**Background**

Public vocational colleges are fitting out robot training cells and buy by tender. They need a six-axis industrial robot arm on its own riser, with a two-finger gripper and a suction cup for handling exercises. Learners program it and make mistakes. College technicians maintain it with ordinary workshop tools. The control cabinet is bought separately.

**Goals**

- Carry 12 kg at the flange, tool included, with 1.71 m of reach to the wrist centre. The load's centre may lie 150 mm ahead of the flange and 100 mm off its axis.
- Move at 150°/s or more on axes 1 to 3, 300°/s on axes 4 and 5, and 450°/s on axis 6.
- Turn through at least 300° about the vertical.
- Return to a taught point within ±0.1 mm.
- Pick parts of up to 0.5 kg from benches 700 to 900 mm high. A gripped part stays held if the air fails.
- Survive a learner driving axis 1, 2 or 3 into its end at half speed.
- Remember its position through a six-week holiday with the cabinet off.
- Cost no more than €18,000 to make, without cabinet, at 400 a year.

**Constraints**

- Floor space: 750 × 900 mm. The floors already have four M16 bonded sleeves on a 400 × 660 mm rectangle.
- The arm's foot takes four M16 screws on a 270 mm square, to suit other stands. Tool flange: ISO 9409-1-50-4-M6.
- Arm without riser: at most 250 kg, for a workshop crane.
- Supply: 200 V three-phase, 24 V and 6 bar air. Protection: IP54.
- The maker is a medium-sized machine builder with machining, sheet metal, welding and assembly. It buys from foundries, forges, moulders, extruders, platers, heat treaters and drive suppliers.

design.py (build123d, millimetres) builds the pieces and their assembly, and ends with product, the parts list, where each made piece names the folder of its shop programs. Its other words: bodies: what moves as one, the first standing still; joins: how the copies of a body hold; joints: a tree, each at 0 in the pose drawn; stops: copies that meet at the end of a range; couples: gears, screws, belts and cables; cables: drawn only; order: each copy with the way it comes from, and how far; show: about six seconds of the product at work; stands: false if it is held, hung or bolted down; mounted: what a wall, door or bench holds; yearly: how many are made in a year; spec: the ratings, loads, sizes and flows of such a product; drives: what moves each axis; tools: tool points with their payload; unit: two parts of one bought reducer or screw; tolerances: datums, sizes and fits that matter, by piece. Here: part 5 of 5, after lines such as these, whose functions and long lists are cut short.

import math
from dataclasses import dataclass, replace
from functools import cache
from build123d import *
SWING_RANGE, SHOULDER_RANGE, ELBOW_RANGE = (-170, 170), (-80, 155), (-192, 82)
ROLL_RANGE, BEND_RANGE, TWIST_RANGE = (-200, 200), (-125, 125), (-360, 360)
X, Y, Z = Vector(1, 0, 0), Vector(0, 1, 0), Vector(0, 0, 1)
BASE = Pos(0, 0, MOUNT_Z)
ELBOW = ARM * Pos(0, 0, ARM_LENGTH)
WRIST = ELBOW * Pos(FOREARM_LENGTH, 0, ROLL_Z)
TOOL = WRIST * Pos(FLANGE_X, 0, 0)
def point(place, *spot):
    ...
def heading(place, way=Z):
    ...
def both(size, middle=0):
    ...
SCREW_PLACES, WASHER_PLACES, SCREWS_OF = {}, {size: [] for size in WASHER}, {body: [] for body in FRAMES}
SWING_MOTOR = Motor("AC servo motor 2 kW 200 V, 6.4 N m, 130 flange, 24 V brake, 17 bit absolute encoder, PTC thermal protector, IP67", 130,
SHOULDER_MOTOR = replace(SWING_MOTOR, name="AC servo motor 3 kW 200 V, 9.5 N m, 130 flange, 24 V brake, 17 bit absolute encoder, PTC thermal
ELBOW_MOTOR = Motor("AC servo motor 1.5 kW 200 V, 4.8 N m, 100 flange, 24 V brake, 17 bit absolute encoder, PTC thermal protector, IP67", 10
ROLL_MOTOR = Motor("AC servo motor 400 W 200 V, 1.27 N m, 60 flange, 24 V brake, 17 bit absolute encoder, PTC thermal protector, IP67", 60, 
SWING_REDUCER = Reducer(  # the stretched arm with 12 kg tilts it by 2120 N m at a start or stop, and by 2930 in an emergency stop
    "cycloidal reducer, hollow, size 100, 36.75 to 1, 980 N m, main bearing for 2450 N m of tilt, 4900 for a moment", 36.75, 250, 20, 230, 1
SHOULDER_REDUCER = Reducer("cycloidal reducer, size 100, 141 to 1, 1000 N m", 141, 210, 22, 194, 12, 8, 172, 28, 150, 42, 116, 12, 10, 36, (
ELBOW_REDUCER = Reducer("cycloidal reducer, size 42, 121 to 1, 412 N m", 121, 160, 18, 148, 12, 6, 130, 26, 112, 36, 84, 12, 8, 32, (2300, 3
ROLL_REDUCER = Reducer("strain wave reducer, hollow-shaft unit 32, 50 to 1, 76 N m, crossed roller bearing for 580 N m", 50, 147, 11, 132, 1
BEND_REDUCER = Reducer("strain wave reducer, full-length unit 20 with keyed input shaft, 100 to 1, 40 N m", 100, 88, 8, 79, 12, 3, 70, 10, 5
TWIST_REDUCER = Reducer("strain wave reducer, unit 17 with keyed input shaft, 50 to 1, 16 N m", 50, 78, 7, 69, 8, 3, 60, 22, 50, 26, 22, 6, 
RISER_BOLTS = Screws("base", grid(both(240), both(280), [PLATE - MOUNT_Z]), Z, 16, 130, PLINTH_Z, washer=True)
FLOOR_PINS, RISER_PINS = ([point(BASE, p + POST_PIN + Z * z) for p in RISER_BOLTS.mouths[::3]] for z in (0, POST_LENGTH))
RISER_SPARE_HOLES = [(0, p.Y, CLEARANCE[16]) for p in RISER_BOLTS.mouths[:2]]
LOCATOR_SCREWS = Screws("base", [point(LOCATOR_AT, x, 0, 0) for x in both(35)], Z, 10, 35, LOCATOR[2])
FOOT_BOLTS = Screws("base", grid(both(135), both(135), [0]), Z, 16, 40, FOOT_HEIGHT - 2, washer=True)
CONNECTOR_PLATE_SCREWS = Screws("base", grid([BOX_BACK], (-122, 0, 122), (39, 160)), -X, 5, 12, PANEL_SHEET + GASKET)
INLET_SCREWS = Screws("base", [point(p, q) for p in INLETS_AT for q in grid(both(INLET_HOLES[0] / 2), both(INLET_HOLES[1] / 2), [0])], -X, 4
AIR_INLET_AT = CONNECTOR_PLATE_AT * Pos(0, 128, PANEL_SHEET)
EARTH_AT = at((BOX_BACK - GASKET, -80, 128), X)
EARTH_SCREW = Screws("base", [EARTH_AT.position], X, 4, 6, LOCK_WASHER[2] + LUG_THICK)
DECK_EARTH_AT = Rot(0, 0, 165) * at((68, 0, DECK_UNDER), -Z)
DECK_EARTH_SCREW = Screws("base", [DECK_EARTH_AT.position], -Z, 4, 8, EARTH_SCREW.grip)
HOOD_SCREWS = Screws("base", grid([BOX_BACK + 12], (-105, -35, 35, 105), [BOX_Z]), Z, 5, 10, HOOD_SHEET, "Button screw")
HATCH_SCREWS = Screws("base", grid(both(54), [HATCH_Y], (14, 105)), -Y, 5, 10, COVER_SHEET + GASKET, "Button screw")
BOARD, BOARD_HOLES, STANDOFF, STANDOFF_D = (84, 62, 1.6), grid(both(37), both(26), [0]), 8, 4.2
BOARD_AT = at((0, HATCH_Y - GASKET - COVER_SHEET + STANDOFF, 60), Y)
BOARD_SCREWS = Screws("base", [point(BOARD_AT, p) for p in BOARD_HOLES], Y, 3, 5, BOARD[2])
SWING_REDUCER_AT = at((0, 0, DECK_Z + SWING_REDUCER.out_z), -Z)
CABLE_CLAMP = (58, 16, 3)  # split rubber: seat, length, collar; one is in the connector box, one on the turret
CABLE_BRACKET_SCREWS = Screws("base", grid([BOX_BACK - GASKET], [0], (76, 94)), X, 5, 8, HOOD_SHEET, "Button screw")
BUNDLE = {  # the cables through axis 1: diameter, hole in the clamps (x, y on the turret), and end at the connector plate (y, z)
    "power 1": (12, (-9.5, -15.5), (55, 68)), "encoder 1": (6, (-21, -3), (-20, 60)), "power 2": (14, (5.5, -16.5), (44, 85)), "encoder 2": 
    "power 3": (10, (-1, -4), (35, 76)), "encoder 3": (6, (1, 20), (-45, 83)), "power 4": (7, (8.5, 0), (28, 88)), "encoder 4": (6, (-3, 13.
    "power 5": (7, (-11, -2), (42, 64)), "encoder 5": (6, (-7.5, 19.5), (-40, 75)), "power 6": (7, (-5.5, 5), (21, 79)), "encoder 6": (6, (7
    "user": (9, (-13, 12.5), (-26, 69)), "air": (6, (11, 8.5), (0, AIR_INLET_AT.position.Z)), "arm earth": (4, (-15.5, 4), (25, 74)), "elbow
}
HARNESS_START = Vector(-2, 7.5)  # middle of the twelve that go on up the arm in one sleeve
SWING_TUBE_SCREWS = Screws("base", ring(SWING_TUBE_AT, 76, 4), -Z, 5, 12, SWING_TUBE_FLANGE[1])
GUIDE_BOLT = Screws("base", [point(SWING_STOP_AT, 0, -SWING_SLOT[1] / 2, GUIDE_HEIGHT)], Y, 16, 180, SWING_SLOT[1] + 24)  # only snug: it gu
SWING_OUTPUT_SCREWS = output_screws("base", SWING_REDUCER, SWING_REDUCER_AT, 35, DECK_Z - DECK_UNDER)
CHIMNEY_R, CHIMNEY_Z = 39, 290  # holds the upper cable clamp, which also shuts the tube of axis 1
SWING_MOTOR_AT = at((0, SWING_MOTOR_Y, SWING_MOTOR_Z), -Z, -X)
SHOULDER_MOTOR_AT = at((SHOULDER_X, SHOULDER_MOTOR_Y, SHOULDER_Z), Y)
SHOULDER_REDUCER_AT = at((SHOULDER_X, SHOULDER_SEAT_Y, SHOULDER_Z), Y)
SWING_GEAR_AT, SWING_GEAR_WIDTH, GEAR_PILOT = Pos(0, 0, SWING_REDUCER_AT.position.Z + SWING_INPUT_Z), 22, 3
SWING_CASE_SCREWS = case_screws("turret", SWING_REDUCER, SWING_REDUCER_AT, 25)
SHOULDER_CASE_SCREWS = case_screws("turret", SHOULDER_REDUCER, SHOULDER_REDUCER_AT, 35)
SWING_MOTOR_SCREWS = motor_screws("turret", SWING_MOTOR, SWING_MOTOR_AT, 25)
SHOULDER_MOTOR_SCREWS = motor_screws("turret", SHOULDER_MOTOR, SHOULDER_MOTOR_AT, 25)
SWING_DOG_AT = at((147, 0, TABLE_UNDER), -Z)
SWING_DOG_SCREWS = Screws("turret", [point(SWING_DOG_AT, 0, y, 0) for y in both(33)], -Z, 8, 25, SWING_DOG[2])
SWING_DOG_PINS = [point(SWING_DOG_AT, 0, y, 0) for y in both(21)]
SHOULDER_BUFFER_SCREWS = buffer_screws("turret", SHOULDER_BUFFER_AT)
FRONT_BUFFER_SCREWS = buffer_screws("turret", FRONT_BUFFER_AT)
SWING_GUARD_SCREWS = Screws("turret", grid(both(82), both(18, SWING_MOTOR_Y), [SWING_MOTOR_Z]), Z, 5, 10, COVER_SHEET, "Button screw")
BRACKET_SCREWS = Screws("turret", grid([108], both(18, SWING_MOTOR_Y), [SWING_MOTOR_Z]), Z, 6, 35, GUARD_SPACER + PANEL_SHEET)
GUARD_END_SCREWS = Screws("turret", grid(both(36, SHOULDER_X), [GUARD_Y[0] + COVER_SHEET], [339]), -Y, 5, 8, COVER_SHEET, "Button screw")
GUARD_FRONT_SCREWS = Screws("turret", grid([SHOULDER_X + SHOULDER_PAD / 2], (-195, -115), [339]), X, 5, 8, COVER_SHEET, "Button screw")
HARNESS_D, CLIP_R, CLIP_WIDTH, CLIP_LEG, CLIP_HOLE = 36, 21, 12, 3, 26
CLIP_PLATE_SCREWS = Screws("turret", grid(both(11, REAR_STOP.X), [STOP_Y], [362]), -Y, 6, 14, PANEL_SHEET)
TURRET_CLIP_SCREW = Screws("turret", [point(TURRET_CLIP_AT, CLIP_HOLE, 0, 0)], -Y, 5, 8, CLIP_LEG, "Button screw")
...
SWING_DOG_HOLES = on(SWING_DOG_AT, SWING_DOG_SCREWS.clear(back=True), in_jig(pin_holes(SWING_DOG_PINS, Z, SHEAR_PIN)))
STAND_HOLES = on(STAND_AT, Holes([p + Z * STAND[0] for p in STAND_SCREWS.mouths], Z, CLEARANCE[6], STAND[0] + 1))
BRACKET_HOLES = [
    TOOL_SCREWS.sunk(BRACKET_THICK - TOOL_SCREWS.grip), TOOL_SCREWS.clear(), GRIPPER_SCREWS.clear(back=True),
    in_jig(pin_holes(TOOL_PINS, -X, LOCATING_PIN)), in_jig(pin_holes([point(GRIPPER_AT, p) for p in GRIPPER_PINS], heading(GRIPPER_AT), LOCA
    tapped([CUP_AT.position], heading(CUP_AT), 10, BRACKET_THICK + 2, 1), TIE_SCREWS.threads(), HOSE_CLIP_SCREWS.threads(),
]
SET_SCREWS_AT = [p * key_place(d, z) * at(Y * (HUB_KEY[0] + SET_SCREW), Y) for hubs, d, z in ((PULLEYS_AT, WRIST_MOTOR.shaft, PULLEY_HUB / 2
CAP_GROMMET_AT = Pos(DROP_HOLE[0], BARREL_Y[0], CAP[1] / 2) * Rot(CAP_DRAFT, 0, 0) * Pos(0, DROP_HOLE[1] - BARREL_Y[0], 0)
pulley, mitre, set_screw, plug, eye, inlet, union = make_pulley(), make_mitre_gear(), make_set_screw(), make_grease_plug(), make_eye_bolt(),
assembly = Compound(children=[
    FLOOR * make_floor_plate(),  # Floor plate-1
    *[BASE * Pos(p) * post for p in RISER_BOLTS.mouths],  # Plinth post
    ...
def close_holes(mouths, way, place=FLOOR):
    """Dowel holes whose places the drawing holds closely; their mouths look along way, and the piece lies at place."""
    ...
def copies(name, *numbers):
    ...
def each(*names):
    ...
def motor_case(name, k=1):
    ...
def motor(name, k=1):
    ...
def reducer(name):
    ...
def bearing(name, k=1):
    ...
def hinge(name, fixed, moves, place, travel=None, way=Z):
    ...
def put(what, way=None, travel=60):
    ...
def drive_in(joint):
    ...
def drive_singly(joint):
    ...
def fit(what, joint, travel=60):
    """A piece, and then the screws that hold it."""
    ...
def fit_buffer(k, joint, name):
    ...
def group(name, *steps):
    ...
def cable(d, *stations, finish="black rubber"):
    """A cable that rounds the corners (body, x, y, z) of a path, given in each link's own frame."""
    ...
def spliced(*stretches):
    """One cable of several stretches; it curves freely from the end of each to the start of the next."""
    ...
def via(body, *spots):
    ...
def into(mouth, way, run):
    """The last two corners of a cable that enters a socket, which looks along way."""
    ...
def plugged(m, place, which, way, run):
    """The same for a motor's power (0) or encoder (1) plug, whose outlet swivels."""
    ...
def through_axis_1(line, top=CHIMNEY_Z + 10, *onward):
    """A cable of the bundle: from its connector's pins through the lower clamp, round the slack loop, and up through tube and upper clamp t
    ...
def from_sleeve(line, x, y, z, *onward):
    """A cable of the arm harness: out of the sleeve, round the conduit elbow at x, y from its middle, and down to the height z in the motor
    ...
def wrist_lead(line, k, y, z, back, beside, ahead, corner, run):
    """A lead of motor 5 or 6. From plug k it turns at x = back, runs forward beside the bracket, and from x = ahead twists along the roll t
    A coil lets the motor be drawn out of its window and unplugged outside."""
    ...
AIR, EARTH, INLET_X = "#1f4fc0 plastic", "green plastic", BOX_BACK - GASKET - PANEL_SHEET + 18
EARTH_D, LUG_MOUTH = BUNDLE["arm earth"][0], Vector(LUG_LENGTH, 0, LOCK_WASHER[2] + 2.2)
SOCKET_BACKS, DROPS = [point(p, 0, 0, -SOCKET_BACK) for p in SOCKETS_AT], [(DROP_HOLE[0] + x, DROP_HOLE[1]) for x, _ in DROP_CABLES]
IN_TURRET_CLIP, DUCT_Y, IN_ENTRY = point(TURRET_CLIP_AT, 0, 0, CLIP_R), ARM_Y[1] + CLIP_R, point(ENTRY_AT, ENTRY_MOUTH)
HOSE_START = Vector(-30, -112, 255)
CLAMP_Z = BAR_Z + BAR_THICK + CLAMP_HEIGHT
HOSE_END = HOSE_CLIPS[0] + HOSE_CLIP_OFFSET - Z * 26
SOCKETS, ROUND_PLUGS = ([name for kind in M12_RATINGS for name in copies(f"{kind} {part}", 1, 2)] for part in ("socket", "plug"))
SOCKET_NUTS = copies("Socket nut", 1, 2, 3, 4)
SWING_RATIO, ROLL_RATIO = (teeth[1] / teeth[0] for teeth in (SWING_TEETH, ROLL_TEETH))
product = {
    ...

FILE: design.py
    "bodies": {body: names + SCREWS_OF.get(body, []) for body, names in {
        "base": each("Base", "Swing reducer output", "Swing output O-ring"),
        "turret": each("Turret", "Swing reducer case", "Swing O-ring", "Gear bearing outer ring", "Swing seal", "Swing dog", "Swing motor guard", "Guard bracket", "Shoulder motor guard", "Shoulder reducer case", "Shoulder O-ring",
                       *motor_case("Swing"), *motor_case("Shoulder"), *copies("Large motor O-ring", 1, 2), *copies("Eye bolt", 1, 2, 3), *copies("Grease plug", 1, 2, 3), *copies("Spacer", 1, 2), "Rear buffer", "Clip plate", "Harness clip-1",
                       "Cable clamp-2", "Front buffer", *copies("Buffer sleeve", 1, 2, 7, 8), *copies("Shear pin", 1, 2)),
        "upper arm": each("Upper arm", "Shoulder reducer output", "Elbow reducer output", "Shoulder output O-ring", "Elbow output O-ring", "Shoulder dog", "Harness cover",
                          *copies("Harness clip", 2, 3), *copies("Buffer", 1, 2), *copies("Grease plug", 5, 6), *copies("Buffer sleeve", 3, 4, 5, 6), *copies("Arm diamond pin", 1, 2),
                          "Shoulder pressure ring", "Elbow pressure ring", "Lock washer-4", "Earth lug-4"),
        "elbow": each("Elbow housing", "Elbow reducer case", "Elbow O-ring", "Elbow motor O-ring", "Motor cap", "Roll motor O-ring", "Roll reducer case", "Roll O-ring", "Roll seal",
                      "Motor housing", "Conduit elbow", "Grommet", "Cap grommet", "Lock washer-3", "Earth lug-3", "Rear gasket", "Rear plate", "Plug bracket", *SOCKETS, *SOCKET_NUTS, *ROUND_PLUGS,
                      "User connector", "Air union-2", "Valve stand", "Valve plate", "Valve island", "Terminal box", "Hose bar", *motor_case("Elbow"), *motor_case("Roll"), *copies("Hose clamp", 1, 2), *copies("Grease plug", 7, 8, 9)),
        "forearm": each("Forearm", "Roll flange", "Roll cable tube", "Roll reducer output", "Roll output O-ring", "Bend reducer case", "Bearing cap", "Shaft seal", "Trunnion seal", "Trunnion bearing outer ring", "Locating pin-1", "Bend belt", "Twist belt",
                        *motor_case("Wrist"), *motor_case("Wrist", 2), *copies("Motor plate", 1, 2), *copies("Cover gasket", 1, 2), *copies("Wrist cover", 1, 2)),
        "wrist": each("Wrist body", "Bend reducer output", "Trunnion", "Trunnion bearing inner ring", "Twist reducer case", "Wrist nose", "Flange seal", *copies("Shaft bearing outer ring", 1, 2), *copies("Grease plug", 10, 11)),
        "tool": each("Tool flange", "Twist reducer output", "Flange dowel", "Tool stem", "Tool bracket", "Cup plunger", "Suction cup", "Gripper body", *copies("Throttle", 1, 2), *copies("Tie mount", 1, 2, 3), *copies("Hose clip", 1, 2),
                     *copies("Locating pin", 2, 3, 4), "Gripper diamond pin", *copies("Gripper sensor", 1, 2)),
        "left jaw": each("Gripper jaw-1", "Finger-1", "Finger tip-1"), "right jaw": each("Gripper jaw-2", "Finger-2", "Finger tip-2"),
        "swing input": each("Swing gear", "Swing reducer input", "Gear bearing inner ring"), "swing rotor": each("Swing motor rotor-1", "Swing pinion", "Swing washer"),
        "shoulder rotor": each("Shoulder motor rotor-1", "Shoulder reducer input"), "elbow rotor": each("Elbow motor rotor", "Elbow reducer input"),
        "roll input": each("Roll gear", "Roll reducer input"), "roll rotor": each("Roll motor rotor", "Roll pinion", "Roll washer"),
        "bend rotor": each("Wrist motor rotor-1", "Pulley-1", "Set screw-1"), "bend input": each("Bend reducer input", "Plain pulley-1", "Shaft key-4", "Set screw-2"),
        "twist rotor": each("Wrist motor rotor-2", "Pulley-2", "Set screw-3"),
        "cross shaft": each("Cross shaft", "Shaft spacer", "Plain pulley-2", "Mitre gear-1", "Mitre shim-1", *copies("Shaft key", 1, 2), *copies("Set screw", 4, 5), *copies("Shaft bearing inner ring", 1, 2)),
        "twist input": each("Twist reducer input", "Mitre gear-2", "Mitre shim-2", "Shaft key-3", "Set screw-6"),
    }.items()},
    "joins": [
        *([shell, plate, "weld"] for shell in copies("Riser shell", 1, 2) for plate in each("Riser foot", "Riser top")), [*copies("Riser shell", 1, 2), "weld"],  # MAG fillets and butt seams
        *([name, "Battery cover-1", "press"] for name in copies("Standoff", 1, 2, 3, 4)), *([name, "Riser top-1", "press"] for name in copies("Foot dowel", 1, 2)),  # standoffs clinch; dowels (m6) and seals are drawn without their oversize
        *([*each(*pair), "press"] for pair in (
            ("Backup cell", "Battery board"), ("Tube bush", "Swing cable tube"), ("Cable clamp-1", "Cable bracket"), ("Cable clamp-2", "Turret"), ("Grommet", "Motor housing"),
            *zip(copies("Shear pin", *range(1, 7)), ("Turret", "Turret", "Floor plate", "Floor plate", "Plinth post-1", "Plinth post-4")), *((name, "Upper arm") for name in copies("Arm diamond pin", 1, 2)),
            ("Locating pin-1", "Roll flange"), *((name, "Tool bracket") for name in copies("Locating pin", 2, 3, 4)), ("Gripper diamond pin", "Tool bracket"),
            ("Swing seal", "Turret"), ("Gear bearing inner ring", "Swing gear"), ("Roll seal", "Elbow housing"), ("Roll cable tube", "Roll flange"),
            ("Trunnion bearing outer ring", "Bearing cap"), ("Trunnion seal", "Bearing cap"), ("Shaft seal", "Bearing cap"), ("Flange seal", "Wrist nose"), ("Flange dowel", "Tool flange"),
            ("Shaft bearing inner ring-1", "Cross shaft"), ("Shaft bearing inner ring-2", "Cross shaft"))),
    ],
    "joints": [
        hinge("swing", "base", "turret", BASE * SWING_REDUCER_AT, SWING_RANGE, -Z),
        hinge("shoulder", "turret", "upper arm", BASE * SHOULDER_REDUCER_AT, SHOULDER_RANGE),
        hinge("elbow", "upper arm", "elbow", ELBOW * ELBOW_REDUCER_AT, ELBOW_RANGE),
        hinge("roll", "elbow", "forearm", ELBOW * ROLL_REDUCER_AT, ROLL_RANGE),
        hinge("bend", "forearm", "wrist", WRIST * CROSS_AXIS, BEND_RANGE),
        hinge("twist", "wrist", "tool", WRIST * TWIST_REDUCER_AT, TWIST_RANGE),
        *({"name": name, "type": "slide", "on": "tool", "moves": name, "at": (TOOL * p).position, "axis": heading(p, -Y), "range": [0, JAW_STROKE]} for name, p in zip(("left jaw", "right jaw"), JAWS_AT)),
        hinge("swing input", "turret", "swing input", BASE * SWING_GEAR_AT),
        hinge("swing rotor", "turret", "swing rotor", BASE * SWING_MOTOR_AT, way=-Z),
        hinge("shoulder rotor", "turret", "shoulder rotor", BASE * SHOULDER_MOTOR_AT),
        hinge("elbow rotor", "elbow", "elbow rotor", ELBOW * ELBOW_MOTOR_AT),
        hinge("roll input", "elbow", "roll input", ELBOW * ROLL_REDUCER_AT),
        hinge("roll rotor", "elbow", "roll rotor", ELBOW * ROLL_MOTOR_AT),
        hinge("bend input", "forearm", "bend input", WRIST * BEND_REDUCER_AT),
        hinge("bend rotor", "forearm", "bend rotor", WRIST * WRIST_MOTORS_AT[0], way=-Z),
        hinge("twist input", "wrist", "twist input", WRIST * TWIST_REDUCER_AT),
        hinge("cross shaft", "wrist", "cross shaft", WRIST * CROSS_AXIS * Pos(0, 0, WRIST_HALF)),
        hinge("twist rotor", "forearm", "twist rotor", WRIST * WRIST_MOTORS_AT[1]),
    ],
    "stops": [  # the controller halts a degree before each, and alone limits axes 4 to 6
        *({"joint": "swing", "at": end, "between": each("Swing dog", "Swing stop")} for end in SWING_RANGE),
        *({"joint": "shoulder", "at": end, "between": each("Shoulder dog", pad)} for end, pad in zip(SHOULDER_RANGE, ("Rear buffer", "Front buffer"))),
        *({"joint": "elbow", "at": end, "between": each("Elbow housing", pad)} for end, pad in zip(ELBOW_RANGE, copies("Buffer", 2, 1))),
    ],
    "couples": [
        *({"follows": follows, "drive": name.lower(), "ratio": -unit.ratio if name != "Shoulder" else unit.ratio, "between": each(f"{name} reducer input", f"{name} reducer {part}"), "unit": True} for follows, name, unit, part in (
            ("swing input", "Swing", SWING_REDUCER, "case"), ("shoulder rotor", "Shoulder", SHOULDER_REDUCER, "output"), ("elbow rotor", "Elbow", ELBOW_REDUCER, "case"),
            ("roll input", "Roll", ROLL_REDUCER, "output"), ("bend input", "Bend", BEND_REDUCER, "output"), ("twist input", "Twist", TWIST_REDUCER, "output"))),
        {"follows": "swing rotor", "drive": "swing input", "ratio": -SWING_RATIO, "between": each("Swing pinion", "Swing gear")},
        {"follows": "roll rotor", "drive": "roll input", "ratio": -ROLL_RATIO, "between": each("Roll pinion", "Roll gear")},
        {"follows": "bend rotor", "drive": "bend input", "between": ["Pulley-1", "Plain pulley-1"], "belt": "Bend belt-1"},
        {"follows": "cross shaft", "drive": "twist input", "ratio": -1, "between": copies("Mitre gear", 1, 2)},
        {"follows": "twist rotor", "drive": "cross shaft", "between": ["Pulley-2", "Plain pulley-2"], "belt": "Twist belt-1"},  # this rotor also turns degree for degree with axis 5
    ],
    "drives": [  # the lesser of the reducer's rating, and motor x ratio x efficiency
        {"joint": "swing", "by": ["Swing motor stator-1", "Swing motor rotor-1"], "rated": 570, "peak": 1225, "speed": 195, "brake": True},
        {"joint": "shoulder", "by": ["Shoulder motor stator-1", "Shoulder motor rotor-1"], "rated": 1000, "peak": 2500, "speed": 175, "brake": True},
        {"joint": "elbow", "by": each("Elbow motor stator", "Elbow motor rotor"), "rated": 410, "peak": 1020, "speed": 180, "brake": True},
        {"joint": "roll", "by": each("Roll motor stator", "Roll motor rotor"), "rated": 68, "peak": 105, "speed": 360, "brake": True},
        {"joint": "bend", "by": ["Wrist motor stator-1", "Wrist motor rotor-1"], "rated": 39, "peak": 82, "speed": 360, "brake": True},
        {"joint": "twist", "by": ["Wrist motor stator-2", "Wrist motor rotor-2"], "rated": 16, "peak": 34, "speed": 550, "brake": True, "with": "bend"},
        *({"joint": name, "by": ["Gripper body-1", f"Gripper jaw-{k}"], "rated": 130, "peak": 130, "speed": 80} for k, name in ((1, "left jaw"), (2, "right jaw"))),  # one valve moves both jaws together
    ],
    "tools": [{"on": "Tool flange-1", "at": TOOL.position, "payload_kg": 12}],
    # Rails, all from the cabinet, whose two-channel stop circuit cuts the drives and drops the brakes:
    #   motor power, 200 V three-phase from six drives, by the power connector and one screened cable for each motor: axis 1, 11 A (23 for a second) on 4 x 1.5 mm2 and two pins a phase;
    #     axis 2, 18 A (42) on 4 x 2.5 mm2 and three; axis 3, 8 A (18) on 4 x 1 mm2 and two; axis 4, 2.6 A (4) and axes 5 and 6, 1.5 A (3) on 4 x 0.34 mm2 and one;
    #     those of motors 1 to 4 run unbroken to the motor's own plug, those of 5 and 6 by the M12 power sockets
    #   earth, 2.5 mm2, by the power connector: a wire each to connector plate, base, upper arm and rear plate, and a core in each motor's cable, which earths the link that it is bolted to
    #   brakes, 24 V 3.5 A from the safety board, one output each, on a pair in each motor's power cable
    #   encoders, 5 V 1 A and one serial line each, by the signal connector and one screened cable of three pairs for each motor, those of 5 and 6 by the M12 encoder sockets;
    #     3.6 V 0.3 mA from the battery board while the cabinet is off
    #   user lines, 24 V 2 A from the I/O board, by the signal connector, 17 x 0.25 mm2 and the user connector to the terminal box, five valve coils and the gripper's sensors
    #   air, 6 bar, by the two unions to the valve island; one valve works the gripper, another the ejector, and both stay as they are without 24 V;
    #     the third is sprung shut, and releases the part by blowing into the cup's tube behind the check valve;
    #     three tubes run on inside the hose, where they aren't drawn
    "cables": [
        spliced(  # the sleeve of the arm harness, from the turret's clamp on; its twelve cables fill half of it, and aren't drawn inside it
            cable(HARNESS_D, *via("turret", HARNESS_START + Z * (CHIMNEY_Z + CABLE_CLAMP[2]), (HARNESS_START.X, IN_TURRET_CLIP.Y, IN_TURRET_CLIP.Z), IN_TURRET_CLIP,
                                  IN_TURRET_CLIP - X * 122, (-228, 126, 218), (-80, 212, 230), (40, 212, 232)),
                  *via("upper arm", (45, 212, -136), (0, 208, 20), (0, 208, 112), (0, DUCT_Y, 160), (0, DUCT_Y, DUCT_Z[0]), (0, DUCT_Y, DUCT_Z[1] - 10), (0, DUCT_Y, 677), (67, 200, 754)),
                  *via("elbow", (147, 148, 97), (173, 132, 124), IN_ENTRY + X * 124, IN_ENTRY, IN_ENTRY - X * 14))),
        through_axis_1("power 1", 305, (-40, -39, 357), *plugged(SWING_MOTOR, SWING_MOTOR_AT, 0, -X, 48)),
        through_axis_1("encoder 1", 299, (-41, -44, 458), *plugged(SWING_MOTOR, SWING_MOTOR_AT, 1, -X, 13)),
        through_axis_1("power 2", 327, (108, -56, 351), *plugged(SHOULDER_MOTOR, SHOULDER_MOTOR_AT, 0, -X, 49)),
        through_axis_1("encoder 2", 311, (75, -10, 311), (76, -75, 324), *plugged(SHOULDER_MOTOR, SHOULDER_MOTOR_AT, 1, -X, 12)),
        *map(through_axis_1, list(BUNDLE)[4:]),  # into the sleeve
        from_sleeve("power 3", -10, 1, 194, (-15, -2, 174), (*DROPS[0], 171), (*DROPS[0], 39), (-60, -82, 30), *plugged(ELBOW_MOTOR, ELBOW_MOTOR_AT, 0, Y, 24)),
        from_sleeve("encoder 3", -11, -9, 197, (-25, -39, 164), (*DROPS[1], 141), (*DROPS[1], 46), (-45, -126, 63), *plugged(ELBOW_MOTOR, ELBOW_MOTOR_AT, 1, Z, 10)),
        from_sleeve("power 4", -10, 10, 183, *plugged(ROLL_MOTOR, ROLL_MOTOR_AT, 0, Y, 9)),
        from_sleeve("encoder 4", -5, -13, 194, *plugged(ROLL_MOTOR, ROLL_MOTOR_AT, 1, Y, 16)),
        from_sleeve("power 5", 11, -7, 201, (67, 22, 155), *into(SOCKET_BACKS[0], X, 18)),
        from_sleeve("encoder 5", 8, 10, 189, (72, 37, 197), *into(SOCKET_BACKS[1], X, 22)),
        from_sleeve("power 6", 0, 12, 197, (69, 48, 154), *into(SOCKET_BACKS[2], X, 10)),
        from_sleeve("encoder 6", 12, 2, 196, (56, 24, 189), *into(SOCKET_BACKS[3], X, 23)),
        from_sleeve("user", 3, -11, 187, (54, -42, 173), (38, -82, 191), (-21, -89, 183), *into(point(USER_PLUG_AT, 0, 9, -12), X, 24)),  # each lead of the rear plate has a loop to open it by
        from_sleeve("air", 3, 2, 192, (73, -20, 169), *into(point(AIR_OUTLET_AT, 0, 0, -18), X, 100)),
        from_sleeve("elbow earth", 0, -4, 139, (-6, -4, 138), *into(point(ARM_EARTH_AT, LUG_MOUTH), Z, 25)),
        wrist_lead("power 5", 0, -4, 4, -50, [(-57, -34, 151), (59, -16, 146)], 83, (-253, -8, 36), 25),
        wrist_lead("encoder 5", 1, 4, -4, -42, [(-55, -21, 137), (39, -12, 124)], 81, (-201, 40, 38), 25),
        wrist_lead("power 6", 2, -4, -4, -50, [(-50, -2, 119), (22, -16, 112)], 94, (-295, 9, 36), 28),
        wrist_lead("encoder 6", 3, 4, 4, -41, [(-55, 10, 174), (18, -20, 155)], 52, (-296, -21, -23), 26),
        cable(EARTH_D, *via("base", (INLET_X, 68, 88), (-261, 68, 88), (-261, 50, 142), (-286, -35, 142), *into(point(EARTH_AT, LUG_MOUTH), Y, 10)), finish=EARTH),
        cable(EARTH_D, *via("base", (INLET_X, 80, 86), (-215, 80, 86), *into(point(DECK_EARTH_AT, LUG_MOUTH), heading(DECK_EARTH_AT, X), 30)), finish=EARTH),
        cable(EARTH_D, *via("upper arm", (0, DUCT_Y, 380), *into(point(DUCT_EARTH_AT, LUG_MOUTH), Z, 20)), finish=EARTH),
        cable(4, *via("base", (INLET_X, -88, 70), (-230, -88, 70), (-110, -50, 70), (0, -90, 42), (0, BOARD_AT.position.Y + BOARD[2] + 1, 42))),  # encoder backup
        cable(13, *via("elbow", point(USER_PLUG_AT, 0, -12, USER_PLUG[2]), (-240, -75, 124), (-278, -125, 256), (-145, -115, 270), point(TERMINALS_AT, -14, -36, 23))),  # user lines to the terminal box
        cable(6, *via("elbow", point(AIR_OUTLET_AT, 0, 0, 16), (-136, -60, 190), (-136, 30, 200), (-50, 64, 250), (60, 72, 250), (175, 62, 285), (155, 60, 355), (25, 56, 385),
                      point(VALVES_AT, VALVE_INLET + X * 39), point(VALVES_AT, VALVE_INLET)), finish=AIR),
        *(cable(4, *via("elbow", point(VALVES_AT, p), point(VALVES_AT, p - Y * (30 + 6 * k)), HOSE_START + (-70 + 5 * k, 14 - 6 * k, 40), HOSE_START + (-70 + 5 * k, 5 - 5 * k, 6), HOSE_START + (10, 5 - 5 * k, 6)), finish=finish)
          for k, (p, finish) in enumerate(zip(VALVE_OUTLETS, (AIR, AIR, "white plastic")))),  # from the valves into the hose
        cable(10, *via("elbow", HOSE_START - Z * 3, (-80, -115, 252), (-185, -135, 305), (-185, -40, 297), (-134, -40, 297))),  # sensor cable, from the hose to the terminal box
        *(cable(3, *via("elbow", point(TERMINALS_AT, 0, y, TERMINALS[2]), point(TERMINALS_AT, 0, y, 58), point(VALVES_AT, -26, y, 58))) for y in VALVE_SLICES[1:]),  # a lead to the coils of each valve

        cable(HOSE_D, *via("elbow", HOSE_START, (195, -112, 255), (130, -150, 364), (-25, -75, 360), (15, 0, CLAMP_Z), (135, 0, CLAMP_Z), (330, 0, 300), (585, 0, 376)),
              *via("forearm", (-40, 0, 480), (172, 40, 530)), *via("tool", (70, 58, 150), (HOSE_END.X, HOSE_END.Y, 62), HOSE_END)),  # corrugated hose
        *(cable(4, *via("tool", HOSE_END + X * x, HOSE_END + Vector(x, 0, -18), *(point(GRIPPER_AT, port + (THROTTLE_Z, y, 0)) for y in (75, 20))), finish=AIR) for x, port in zip(both(4), GRIPPER_PORTS)),
        cable(4, *via("tool", point(CUP_AT, 0, 0, -CUP_TAIL), point(CUP_AT, 0, 0, -CUP_TAIL - 10), (75, -46, 42), (102, -46, 80), (30, -46, 154), (22, -30, 150), (54, -28, 116), (54, 46, 116), (85, 50, 116)), finish="white plastic"),  # vacuum, out of a slit in the hose
        cable(3, *via("tool", HOSE_END + Y * 6, HOSE_END + Vector(0, 6, -18), *(point(SENSORS_AT[0], p) for p in ((-20, 30, -20), (0, 1.5, -25), (0, 1.5, 0))))),  # to the gripper's sensors
        cable(2, *via("tool", HOSE_END + (-4, 8, 0), HOSE_END + (-4, 8, -18), *(point(GRIPPER_AT, p) for p in ((42, 70, 6), (42, -45, 6))), *into(point(SENSORS_AT[1], 0, 1.5, 0), -heading(GRIPPER_AT), 28))),
    ],
    "order": [  # the floor plate is anchored first; cables are laid and plugged before the clamp, clip, cap or cover that closes on them; bare housing joints take liquid gasket
        group("riser", put("Riser foot"), put("Riser shell-1", Z), put("Riser shell-2", -X), put("Riser top", Z)),
        put("Floor plate"), put(copies("Shear pin", 3, 4), Z), put(copies("Plinth post", 1, 2, 3, 4), Z), put(copies("Shear pin", 5, 6), Z), put("Plinth cover", Z, 120),
        *fit("@riser", RISER_BOLTS), put(copies("Anchor plug", 1, 2, 3, 4), Z), put(copies("Foot dowel", 1, 2), Z), *fit("Locating block", LOCATOR_SCREWS),
        group("swing reducer", put(reducer("Swing")), put("Swing O-ring", Z), *fit("Swing gear", SWING_GEAR_SCREWS), put(bearing("Gear"), Z)),
        group("base", put("Base"), put("Swing stop", Z), put(copies("Swing pad", 1, 2), Z), drive_in(GUIDE_BOLT), put("Grease plug-4", Y)),
        group("pedestal", put("Turret"), put("Swing seal", -Z, 130), *fit("@swing reducer", SWING_CASE_SCREWS, 130), put(copies("Shear pin", 1, 2), -Z), *fit("Swing dog", SWING_DOG_SCREWS),
              put("Swing output O-ring", -Z), *fit("@base", SWING_OUTPUT_SCREWS), put("Tube O-ring", -Z, 130), *fit("Swing cable tube", SWING_TUBE_SCREWS, 290), put("Tube bush", -Z, 150),
              put("Lock washer-2", -Z, 130), *fit("Earth lug-2", DECK_EARTH_SCREW, 130)),
        put("@pedestal", Z), *drive_singly(FOOT_BOLTS), put(copies("Eye bolt", 1, 2, 3), Z), put("Grease plug-1", X), put("Grease plug-2", -Y), put("Grease plug-3", Z), put("Cable clamp-2", Z, 30),
        *fit_buffer(1, SHOULDER_BUFFER_SCREWS, "Rear buffer"), *fit_buffer(4, FRONT_BUFFER_SCREWS, "Front buffer"), *fit("Clip plate", CLIP_PLATE_SCREWS),
        group("swing motor", put(motor("Swing")), put("Large motor O-ring-1", -Z, 70), put("Swing pinion", -Z), *fit("Swing washer", SWING_END_SCREW)), *fit("@swing motor", SWING_MOTOR_SCREWS, 110),
        put("Swing motor guard", Z, 230), drive_in(SWING_GUARD_SCREWS), put(copies("Spacer", 1, 2), Z), *fit("Guard bracket", BRACKET_SCREWS),
        put("Shoulder O-ring", Y), *fit(reducer("Shoulder"), SHOULDER_CASE_SCREWS, 100), put("Large motor O-ring-2", -Y), *fit(motor("Shoulder"), SHOULDER_MOTOR_SCREWS, 70), drive_in(SHOULDER_END_SCREW),
        put("Shoulder motor guard", Z, 200), drive_in(GUARD_END_SCREWS), drive_in(GUARD_FRONT_SCREWS), drive_in(GUARD_TAB_SCREW),
        group("upper arm", put("Upper arm"), *fit("Shoulder dog", DOG_SCREW), *fit_buffer(2, ELBOW_BUFFER_SCREWS[0], "Buffer-1"), *fit_buffer(3, ELBOW_BUFFER_SCREWS[1], "Buffer-2"), put(copies("Arm diamond pin", 1, 2), -Y), put(copies("Grease plug", 5, 6), Y, 90)),
        put("Shoulder output O-ring", Y), put("@upper arm", Y), *fit("Shoulder pressure ring", SHOULDER_OUTPUT_SCREWS, 90),
        group("elbow motor", put(motor("Elbow")), put("Elbow motor O-ring", Y)),
        group("roll reducer", put(reducer("Roll")), *fit("Roll gear", ROLL_GEAR_SCREWS)),
        group("roll motor", put(motor("Roll")), put("Roll motor O-ring", X), put("Roll pinion", X), *fit("Roll washer", ROLL_END_SCREW)),
        group("roll flange", put("Roll flange"), put("Roll cable tube", X, 120)),
        group("motor housing", put("Motor housing"), *fit("Conduit elbow", ENTRY_SCREWS), put("Grommet", -Z)),
        group("plug bracket", put("Plug bracket"), put(SOCKETS, X), put(SOCKET_NUTS, -X)),
        group("motor cap", put("Motor cap"), put("Cap grommet", heading(CAP_GROMMET_AT, Y))),
        group("elbow", put("Elbow housing"), put("Roll seal", -X, 20), put(copies("Grease plug", 7, 8), -Y), put("Grease plug-9", -X), put("Elbow O-ring", Y), *fit(reducer("Elbow"), ELBOW_CASE_SCREWS, 110),
              *fit("@elbow motor", ELBOW_MOTOR_SCREWS), drive_in(ELBOW_END_SCREW),
              put("Roll O-ring", X), *fit("@roll reducer", ROLL_CASE_SCREWS, 80), *fit("@roll motor", ROLL_MOTOR_SCREWS), put("Roll output O-ring", X), *fit("@roll flange", ROLL_OUTPUT_SCREWS, 110),
              *fit("@motor housing", HOUSING_SCREWS, 200), put("@plug bracket", -X, 130), drive_in(PLUG_BRACKET_SCREWS), drive_in(HOUSING_BLANKS), drive_in(CASE_BLANK),
              *fit("@motor cap", CAP_SCREWS, 190), put("Elbow output O-ring", Y)),
        put("@elbow", -Y), *fit("Elbow pressure ring", ELBOW_OUTPUT_SCREWS),
        group("cross shaft", put("Cross shaft"), put(bearing("Shaft", 2), -Y), put("Shaft spacer", -Y)),
        group("trunnion", put("Trunnion"), put("@cross shaft", Y), put(bearing("Shaft"), -Y), put("Mitre shim-1", -Y), put("Shaft key-1", Z, 15), put("Mitre gear-1", -Y), put("Set screw-5", Z, 15)),
        group("twist reducer", put(reducer("Twist")), put("Mitre shim-2", -X), put("Shaft key-3", heading(SET_SCREWS_AT[5]), 15), put("Mitre gear-2", -X), put("Set screw-6", heading(SET_SCREWS_AT[5]), 15)),
        *(group(f"wrist motor {n + 1}", put(motor("Wrist", n + 1)), put(f"Motor plate-{n + 1}", heading(p)), drive_in(WRIST_MOTOR_SCREWS[n]), put(f"Pulley-{n + 1}", heading(p)), put(f"Set screw-{2 * n + 1}", Z, 15)) for n, p in enumerate(WRIST_MOTORS_AT)),
        group("bend reducer", put(reducer("Bend")), put("Shaft key-4", Z, 15), put("Plain pulley-1", -Y), put("Set screw-2", Z, 15)),
        group("bearing cap", put("Bearing cap"), put(bearing("Trunnion"), -Y), put("Trunnion seal", -Y)),
        group("forearm", put("Forearm"), put("Wrist body", X, 120), *fit("@bend reducer", BEND_CASE_SCREWS), drive_in(BEND_OUTPUT_SCREWS), *fit("@trunnion", TRUNNION_SCREWS, 90),
              *fit("@bearing cap", BEARING_CAP_SCREWS), put("Shaft seal", Y), put("Shaft key-2", Z, 15), put("Plain pulley-2", Y), put("Set screw-4", Z, 15), *fit("@twist reducer", TWIST_CASE_SCREWS),
              *fit("Wrist nose", NOSE_SCREWS), put("Flange seal", X), *fit("Tool flange", TWIST_OUTPUT_SCREWS), put("Grease plug-10", Z), put("Grease plug-11", -Z)),
        put("Locating pin-1", X), put("@forearm", X), *drive_singly(FOREARM_SCREWS), put(ROUND_PLUGS, -X, 90),
        *(step for n, name in enumerate(("Bend", "Twist")) for step in (
            *fit(f"@wrist motor {n + 1}", MOTOR_PLATE_SCREWS[n], 140), put(f"{name} belt", COVER_SCREWS[n].way), put(f"Cover gasket-{n + 1}", COVER_SCREWS[n].way), *fit(f"Wrist cover-{n + 1}", COVER_SCREWS[n]))),
        put("Lock washer-4", Y), *fit("Earth lug-4", DUCT_EARTH_SCREW), *fit("Harness clip-1", TURRET_CLIP_SCREW), *fit(copies("Harness clip", 2, 3), ARM_CLIP_SCREWS), *fit("Harness cover", DUCT_SCREWS),
        group("rear plate", put("Rear plate"), *fit("User connector", USER_PLUG_SCREWS), put("Air union-2", -X),
              put("Lock washer-3", X), *fit("Earth lug-3", ARM_EARTH_SCREW)), put("Rear gasket", -X), *fit("@rear plate", REAR_PLATE_SCREWS, 90),
        group("connector plate", put("Connector plate"), *fit(each("Power connector", "Signal connector"), INLET_SCREWS), put("Air union-1", -X), put("Lock washer-1", X), *fit("Earth lug-1", EARTH_SCREW),
              *fit("Cable bracket", CABLE_BRACKET_SCREWS), put("Cable clamp-1", X)),
        put("Connector gasket", -X), *fit("@connector plate", CONNECTOR_PLATE_SCREWS, 120), *fit("Connector hood", HOOD_SCREWS),
        group("battery cover", put("Battery cover"), put(copies("Standoff", 1, 2, 3, 4), -Y), *fit("Battery board", BOARD_SCREWS), put("Backup cell", Y)), put("Battery gasket", -Y), *fit("@battery cover", HATCH_SCREWS),
        group("valve plate", put("Valve plate"), *fit("Hose bar", BAR_SCREWS), put(copies("Hose clamp", 1, 2), Z), *map(drive_in, CLAMP_SCREWS)),
        put("Valve stand", Z), *fit("@valve plate", STAND_SCREWS), *fit(each("Valve island", "Terminal box"), VALVE_SCREWS),
        group("hand", put("Tool bracket"), put(copies("Locating pin", 2, 3), -X), put(each("Locating pin-4", "Gripper diamond pin"), heading(GRIPPER_AT)),
              put(each("Gripper body", *copies("Gripper jaw", 1, 2), *copies("Gripper sensor", 1, 2)), heading(GRIPPER_AT)), drive_in(GRIPPER_SCREWS), put(copies("Throttle", 1, 2), heading(GRIPPER_AT, X)),
              *fit("Finger-1", FINGER_SCREWS[0]), *fit("Finger-2", FINGER_SCREWS[1]), *fit("Finger tip-1", TIP_SCREWS[0]), *fit("Finger tip-2", TIP_SCREWS[1]),
              put(each("Cup plunger", "Suction cup"), heading(CUP_AT)), *fit(copies("Tie mount", 1, 2, 3), TIE_SCREWS), *fit(copies("Hose clip", 1, 2), HOSE_CLIP_SCREWS)),
        put("Flange dowel", X), *fit("Tool stem", STEM_SCREWS), *fit("@hand", TOOL_SCREWS),
    ],
    "show": [
        {"move": {"swing": -35, "shoulder": 22, "elbow": 14, "bend": 9}, "seconds": 1.3},
        {"move": {"shoulder": 30, "elbow": 16, "bend": -1}, "seconds": 0.5},
        {"move": {"left jaw": JAW_STROKE, "right jaw": JAW_STROKE}, "seconds": 0.3},
        {"move": {"swing": 5, "shoulder": 0, "elbow": -10, "roll": 80, "bend": 50, "twist": -70}, "seconds": 1.2},
        {"move": {"swing": 50, "shoulder": 30, "elbow": 16, "roll": 0, "bend": -1, "twist": 0}, "seconds": 1.2},
        {"move": {"left jaw": 0, "right jaw": 0}, "seconds": 0.3},
        {"move": {"swing": 20, "shoulder": 10, "elbow": 5, "bend": 30, "twist": 180}, "seconds": 1.1},
        {"move": {"swing": 0, "shoulder": 0, "elbow": 0, "bend": 0, "twist": 0}, "seconds": 1.1},
    ],
    "tolerances": {name: {"features": holes} for name, holes in (
        ("Turret", close_holes(SWING_DOG_PINS, -Z)), ("Swing dog", close_holes(SWING_DOG_PINS, Z, SWING_DOG_AT)),
        ("Tool stem", close_holes(TOOL_PINS, X, TWIST_AXIS)), ("Tool bracket", close_holes(TOOL_PINS, -X)))},
    "stands": False,
    "mounted": ["Floor plate-1"],
    "spec": {
        "grams": 390000,  # an estimate: robot 190 kg, riser with plinth and floor plate 195, tool and valve stand 5
        "volts": 200, "ip": 54,
        "mates": [["Tool flange-1", f"PCD {FLANGE_PCD}"], ["Base-1", "holes 270"]],
        "loads": [{"on": "Tool bracket-1", "newtons": 120, "way": -Z, "at": point(TOOL, STEM_LENGTH + BRACKET_THICK, 0, 0)}],
        "flows": [
            *({"of": "air", "bar": 6, "in": point(p, 0, 0, 14), "out": point(p, 0, 0, -16), "bore": 3} for p in (BASE * AIR_INLET_AT, ELBOW * AIR_OUTLET_AT)),
        ],
    },
}
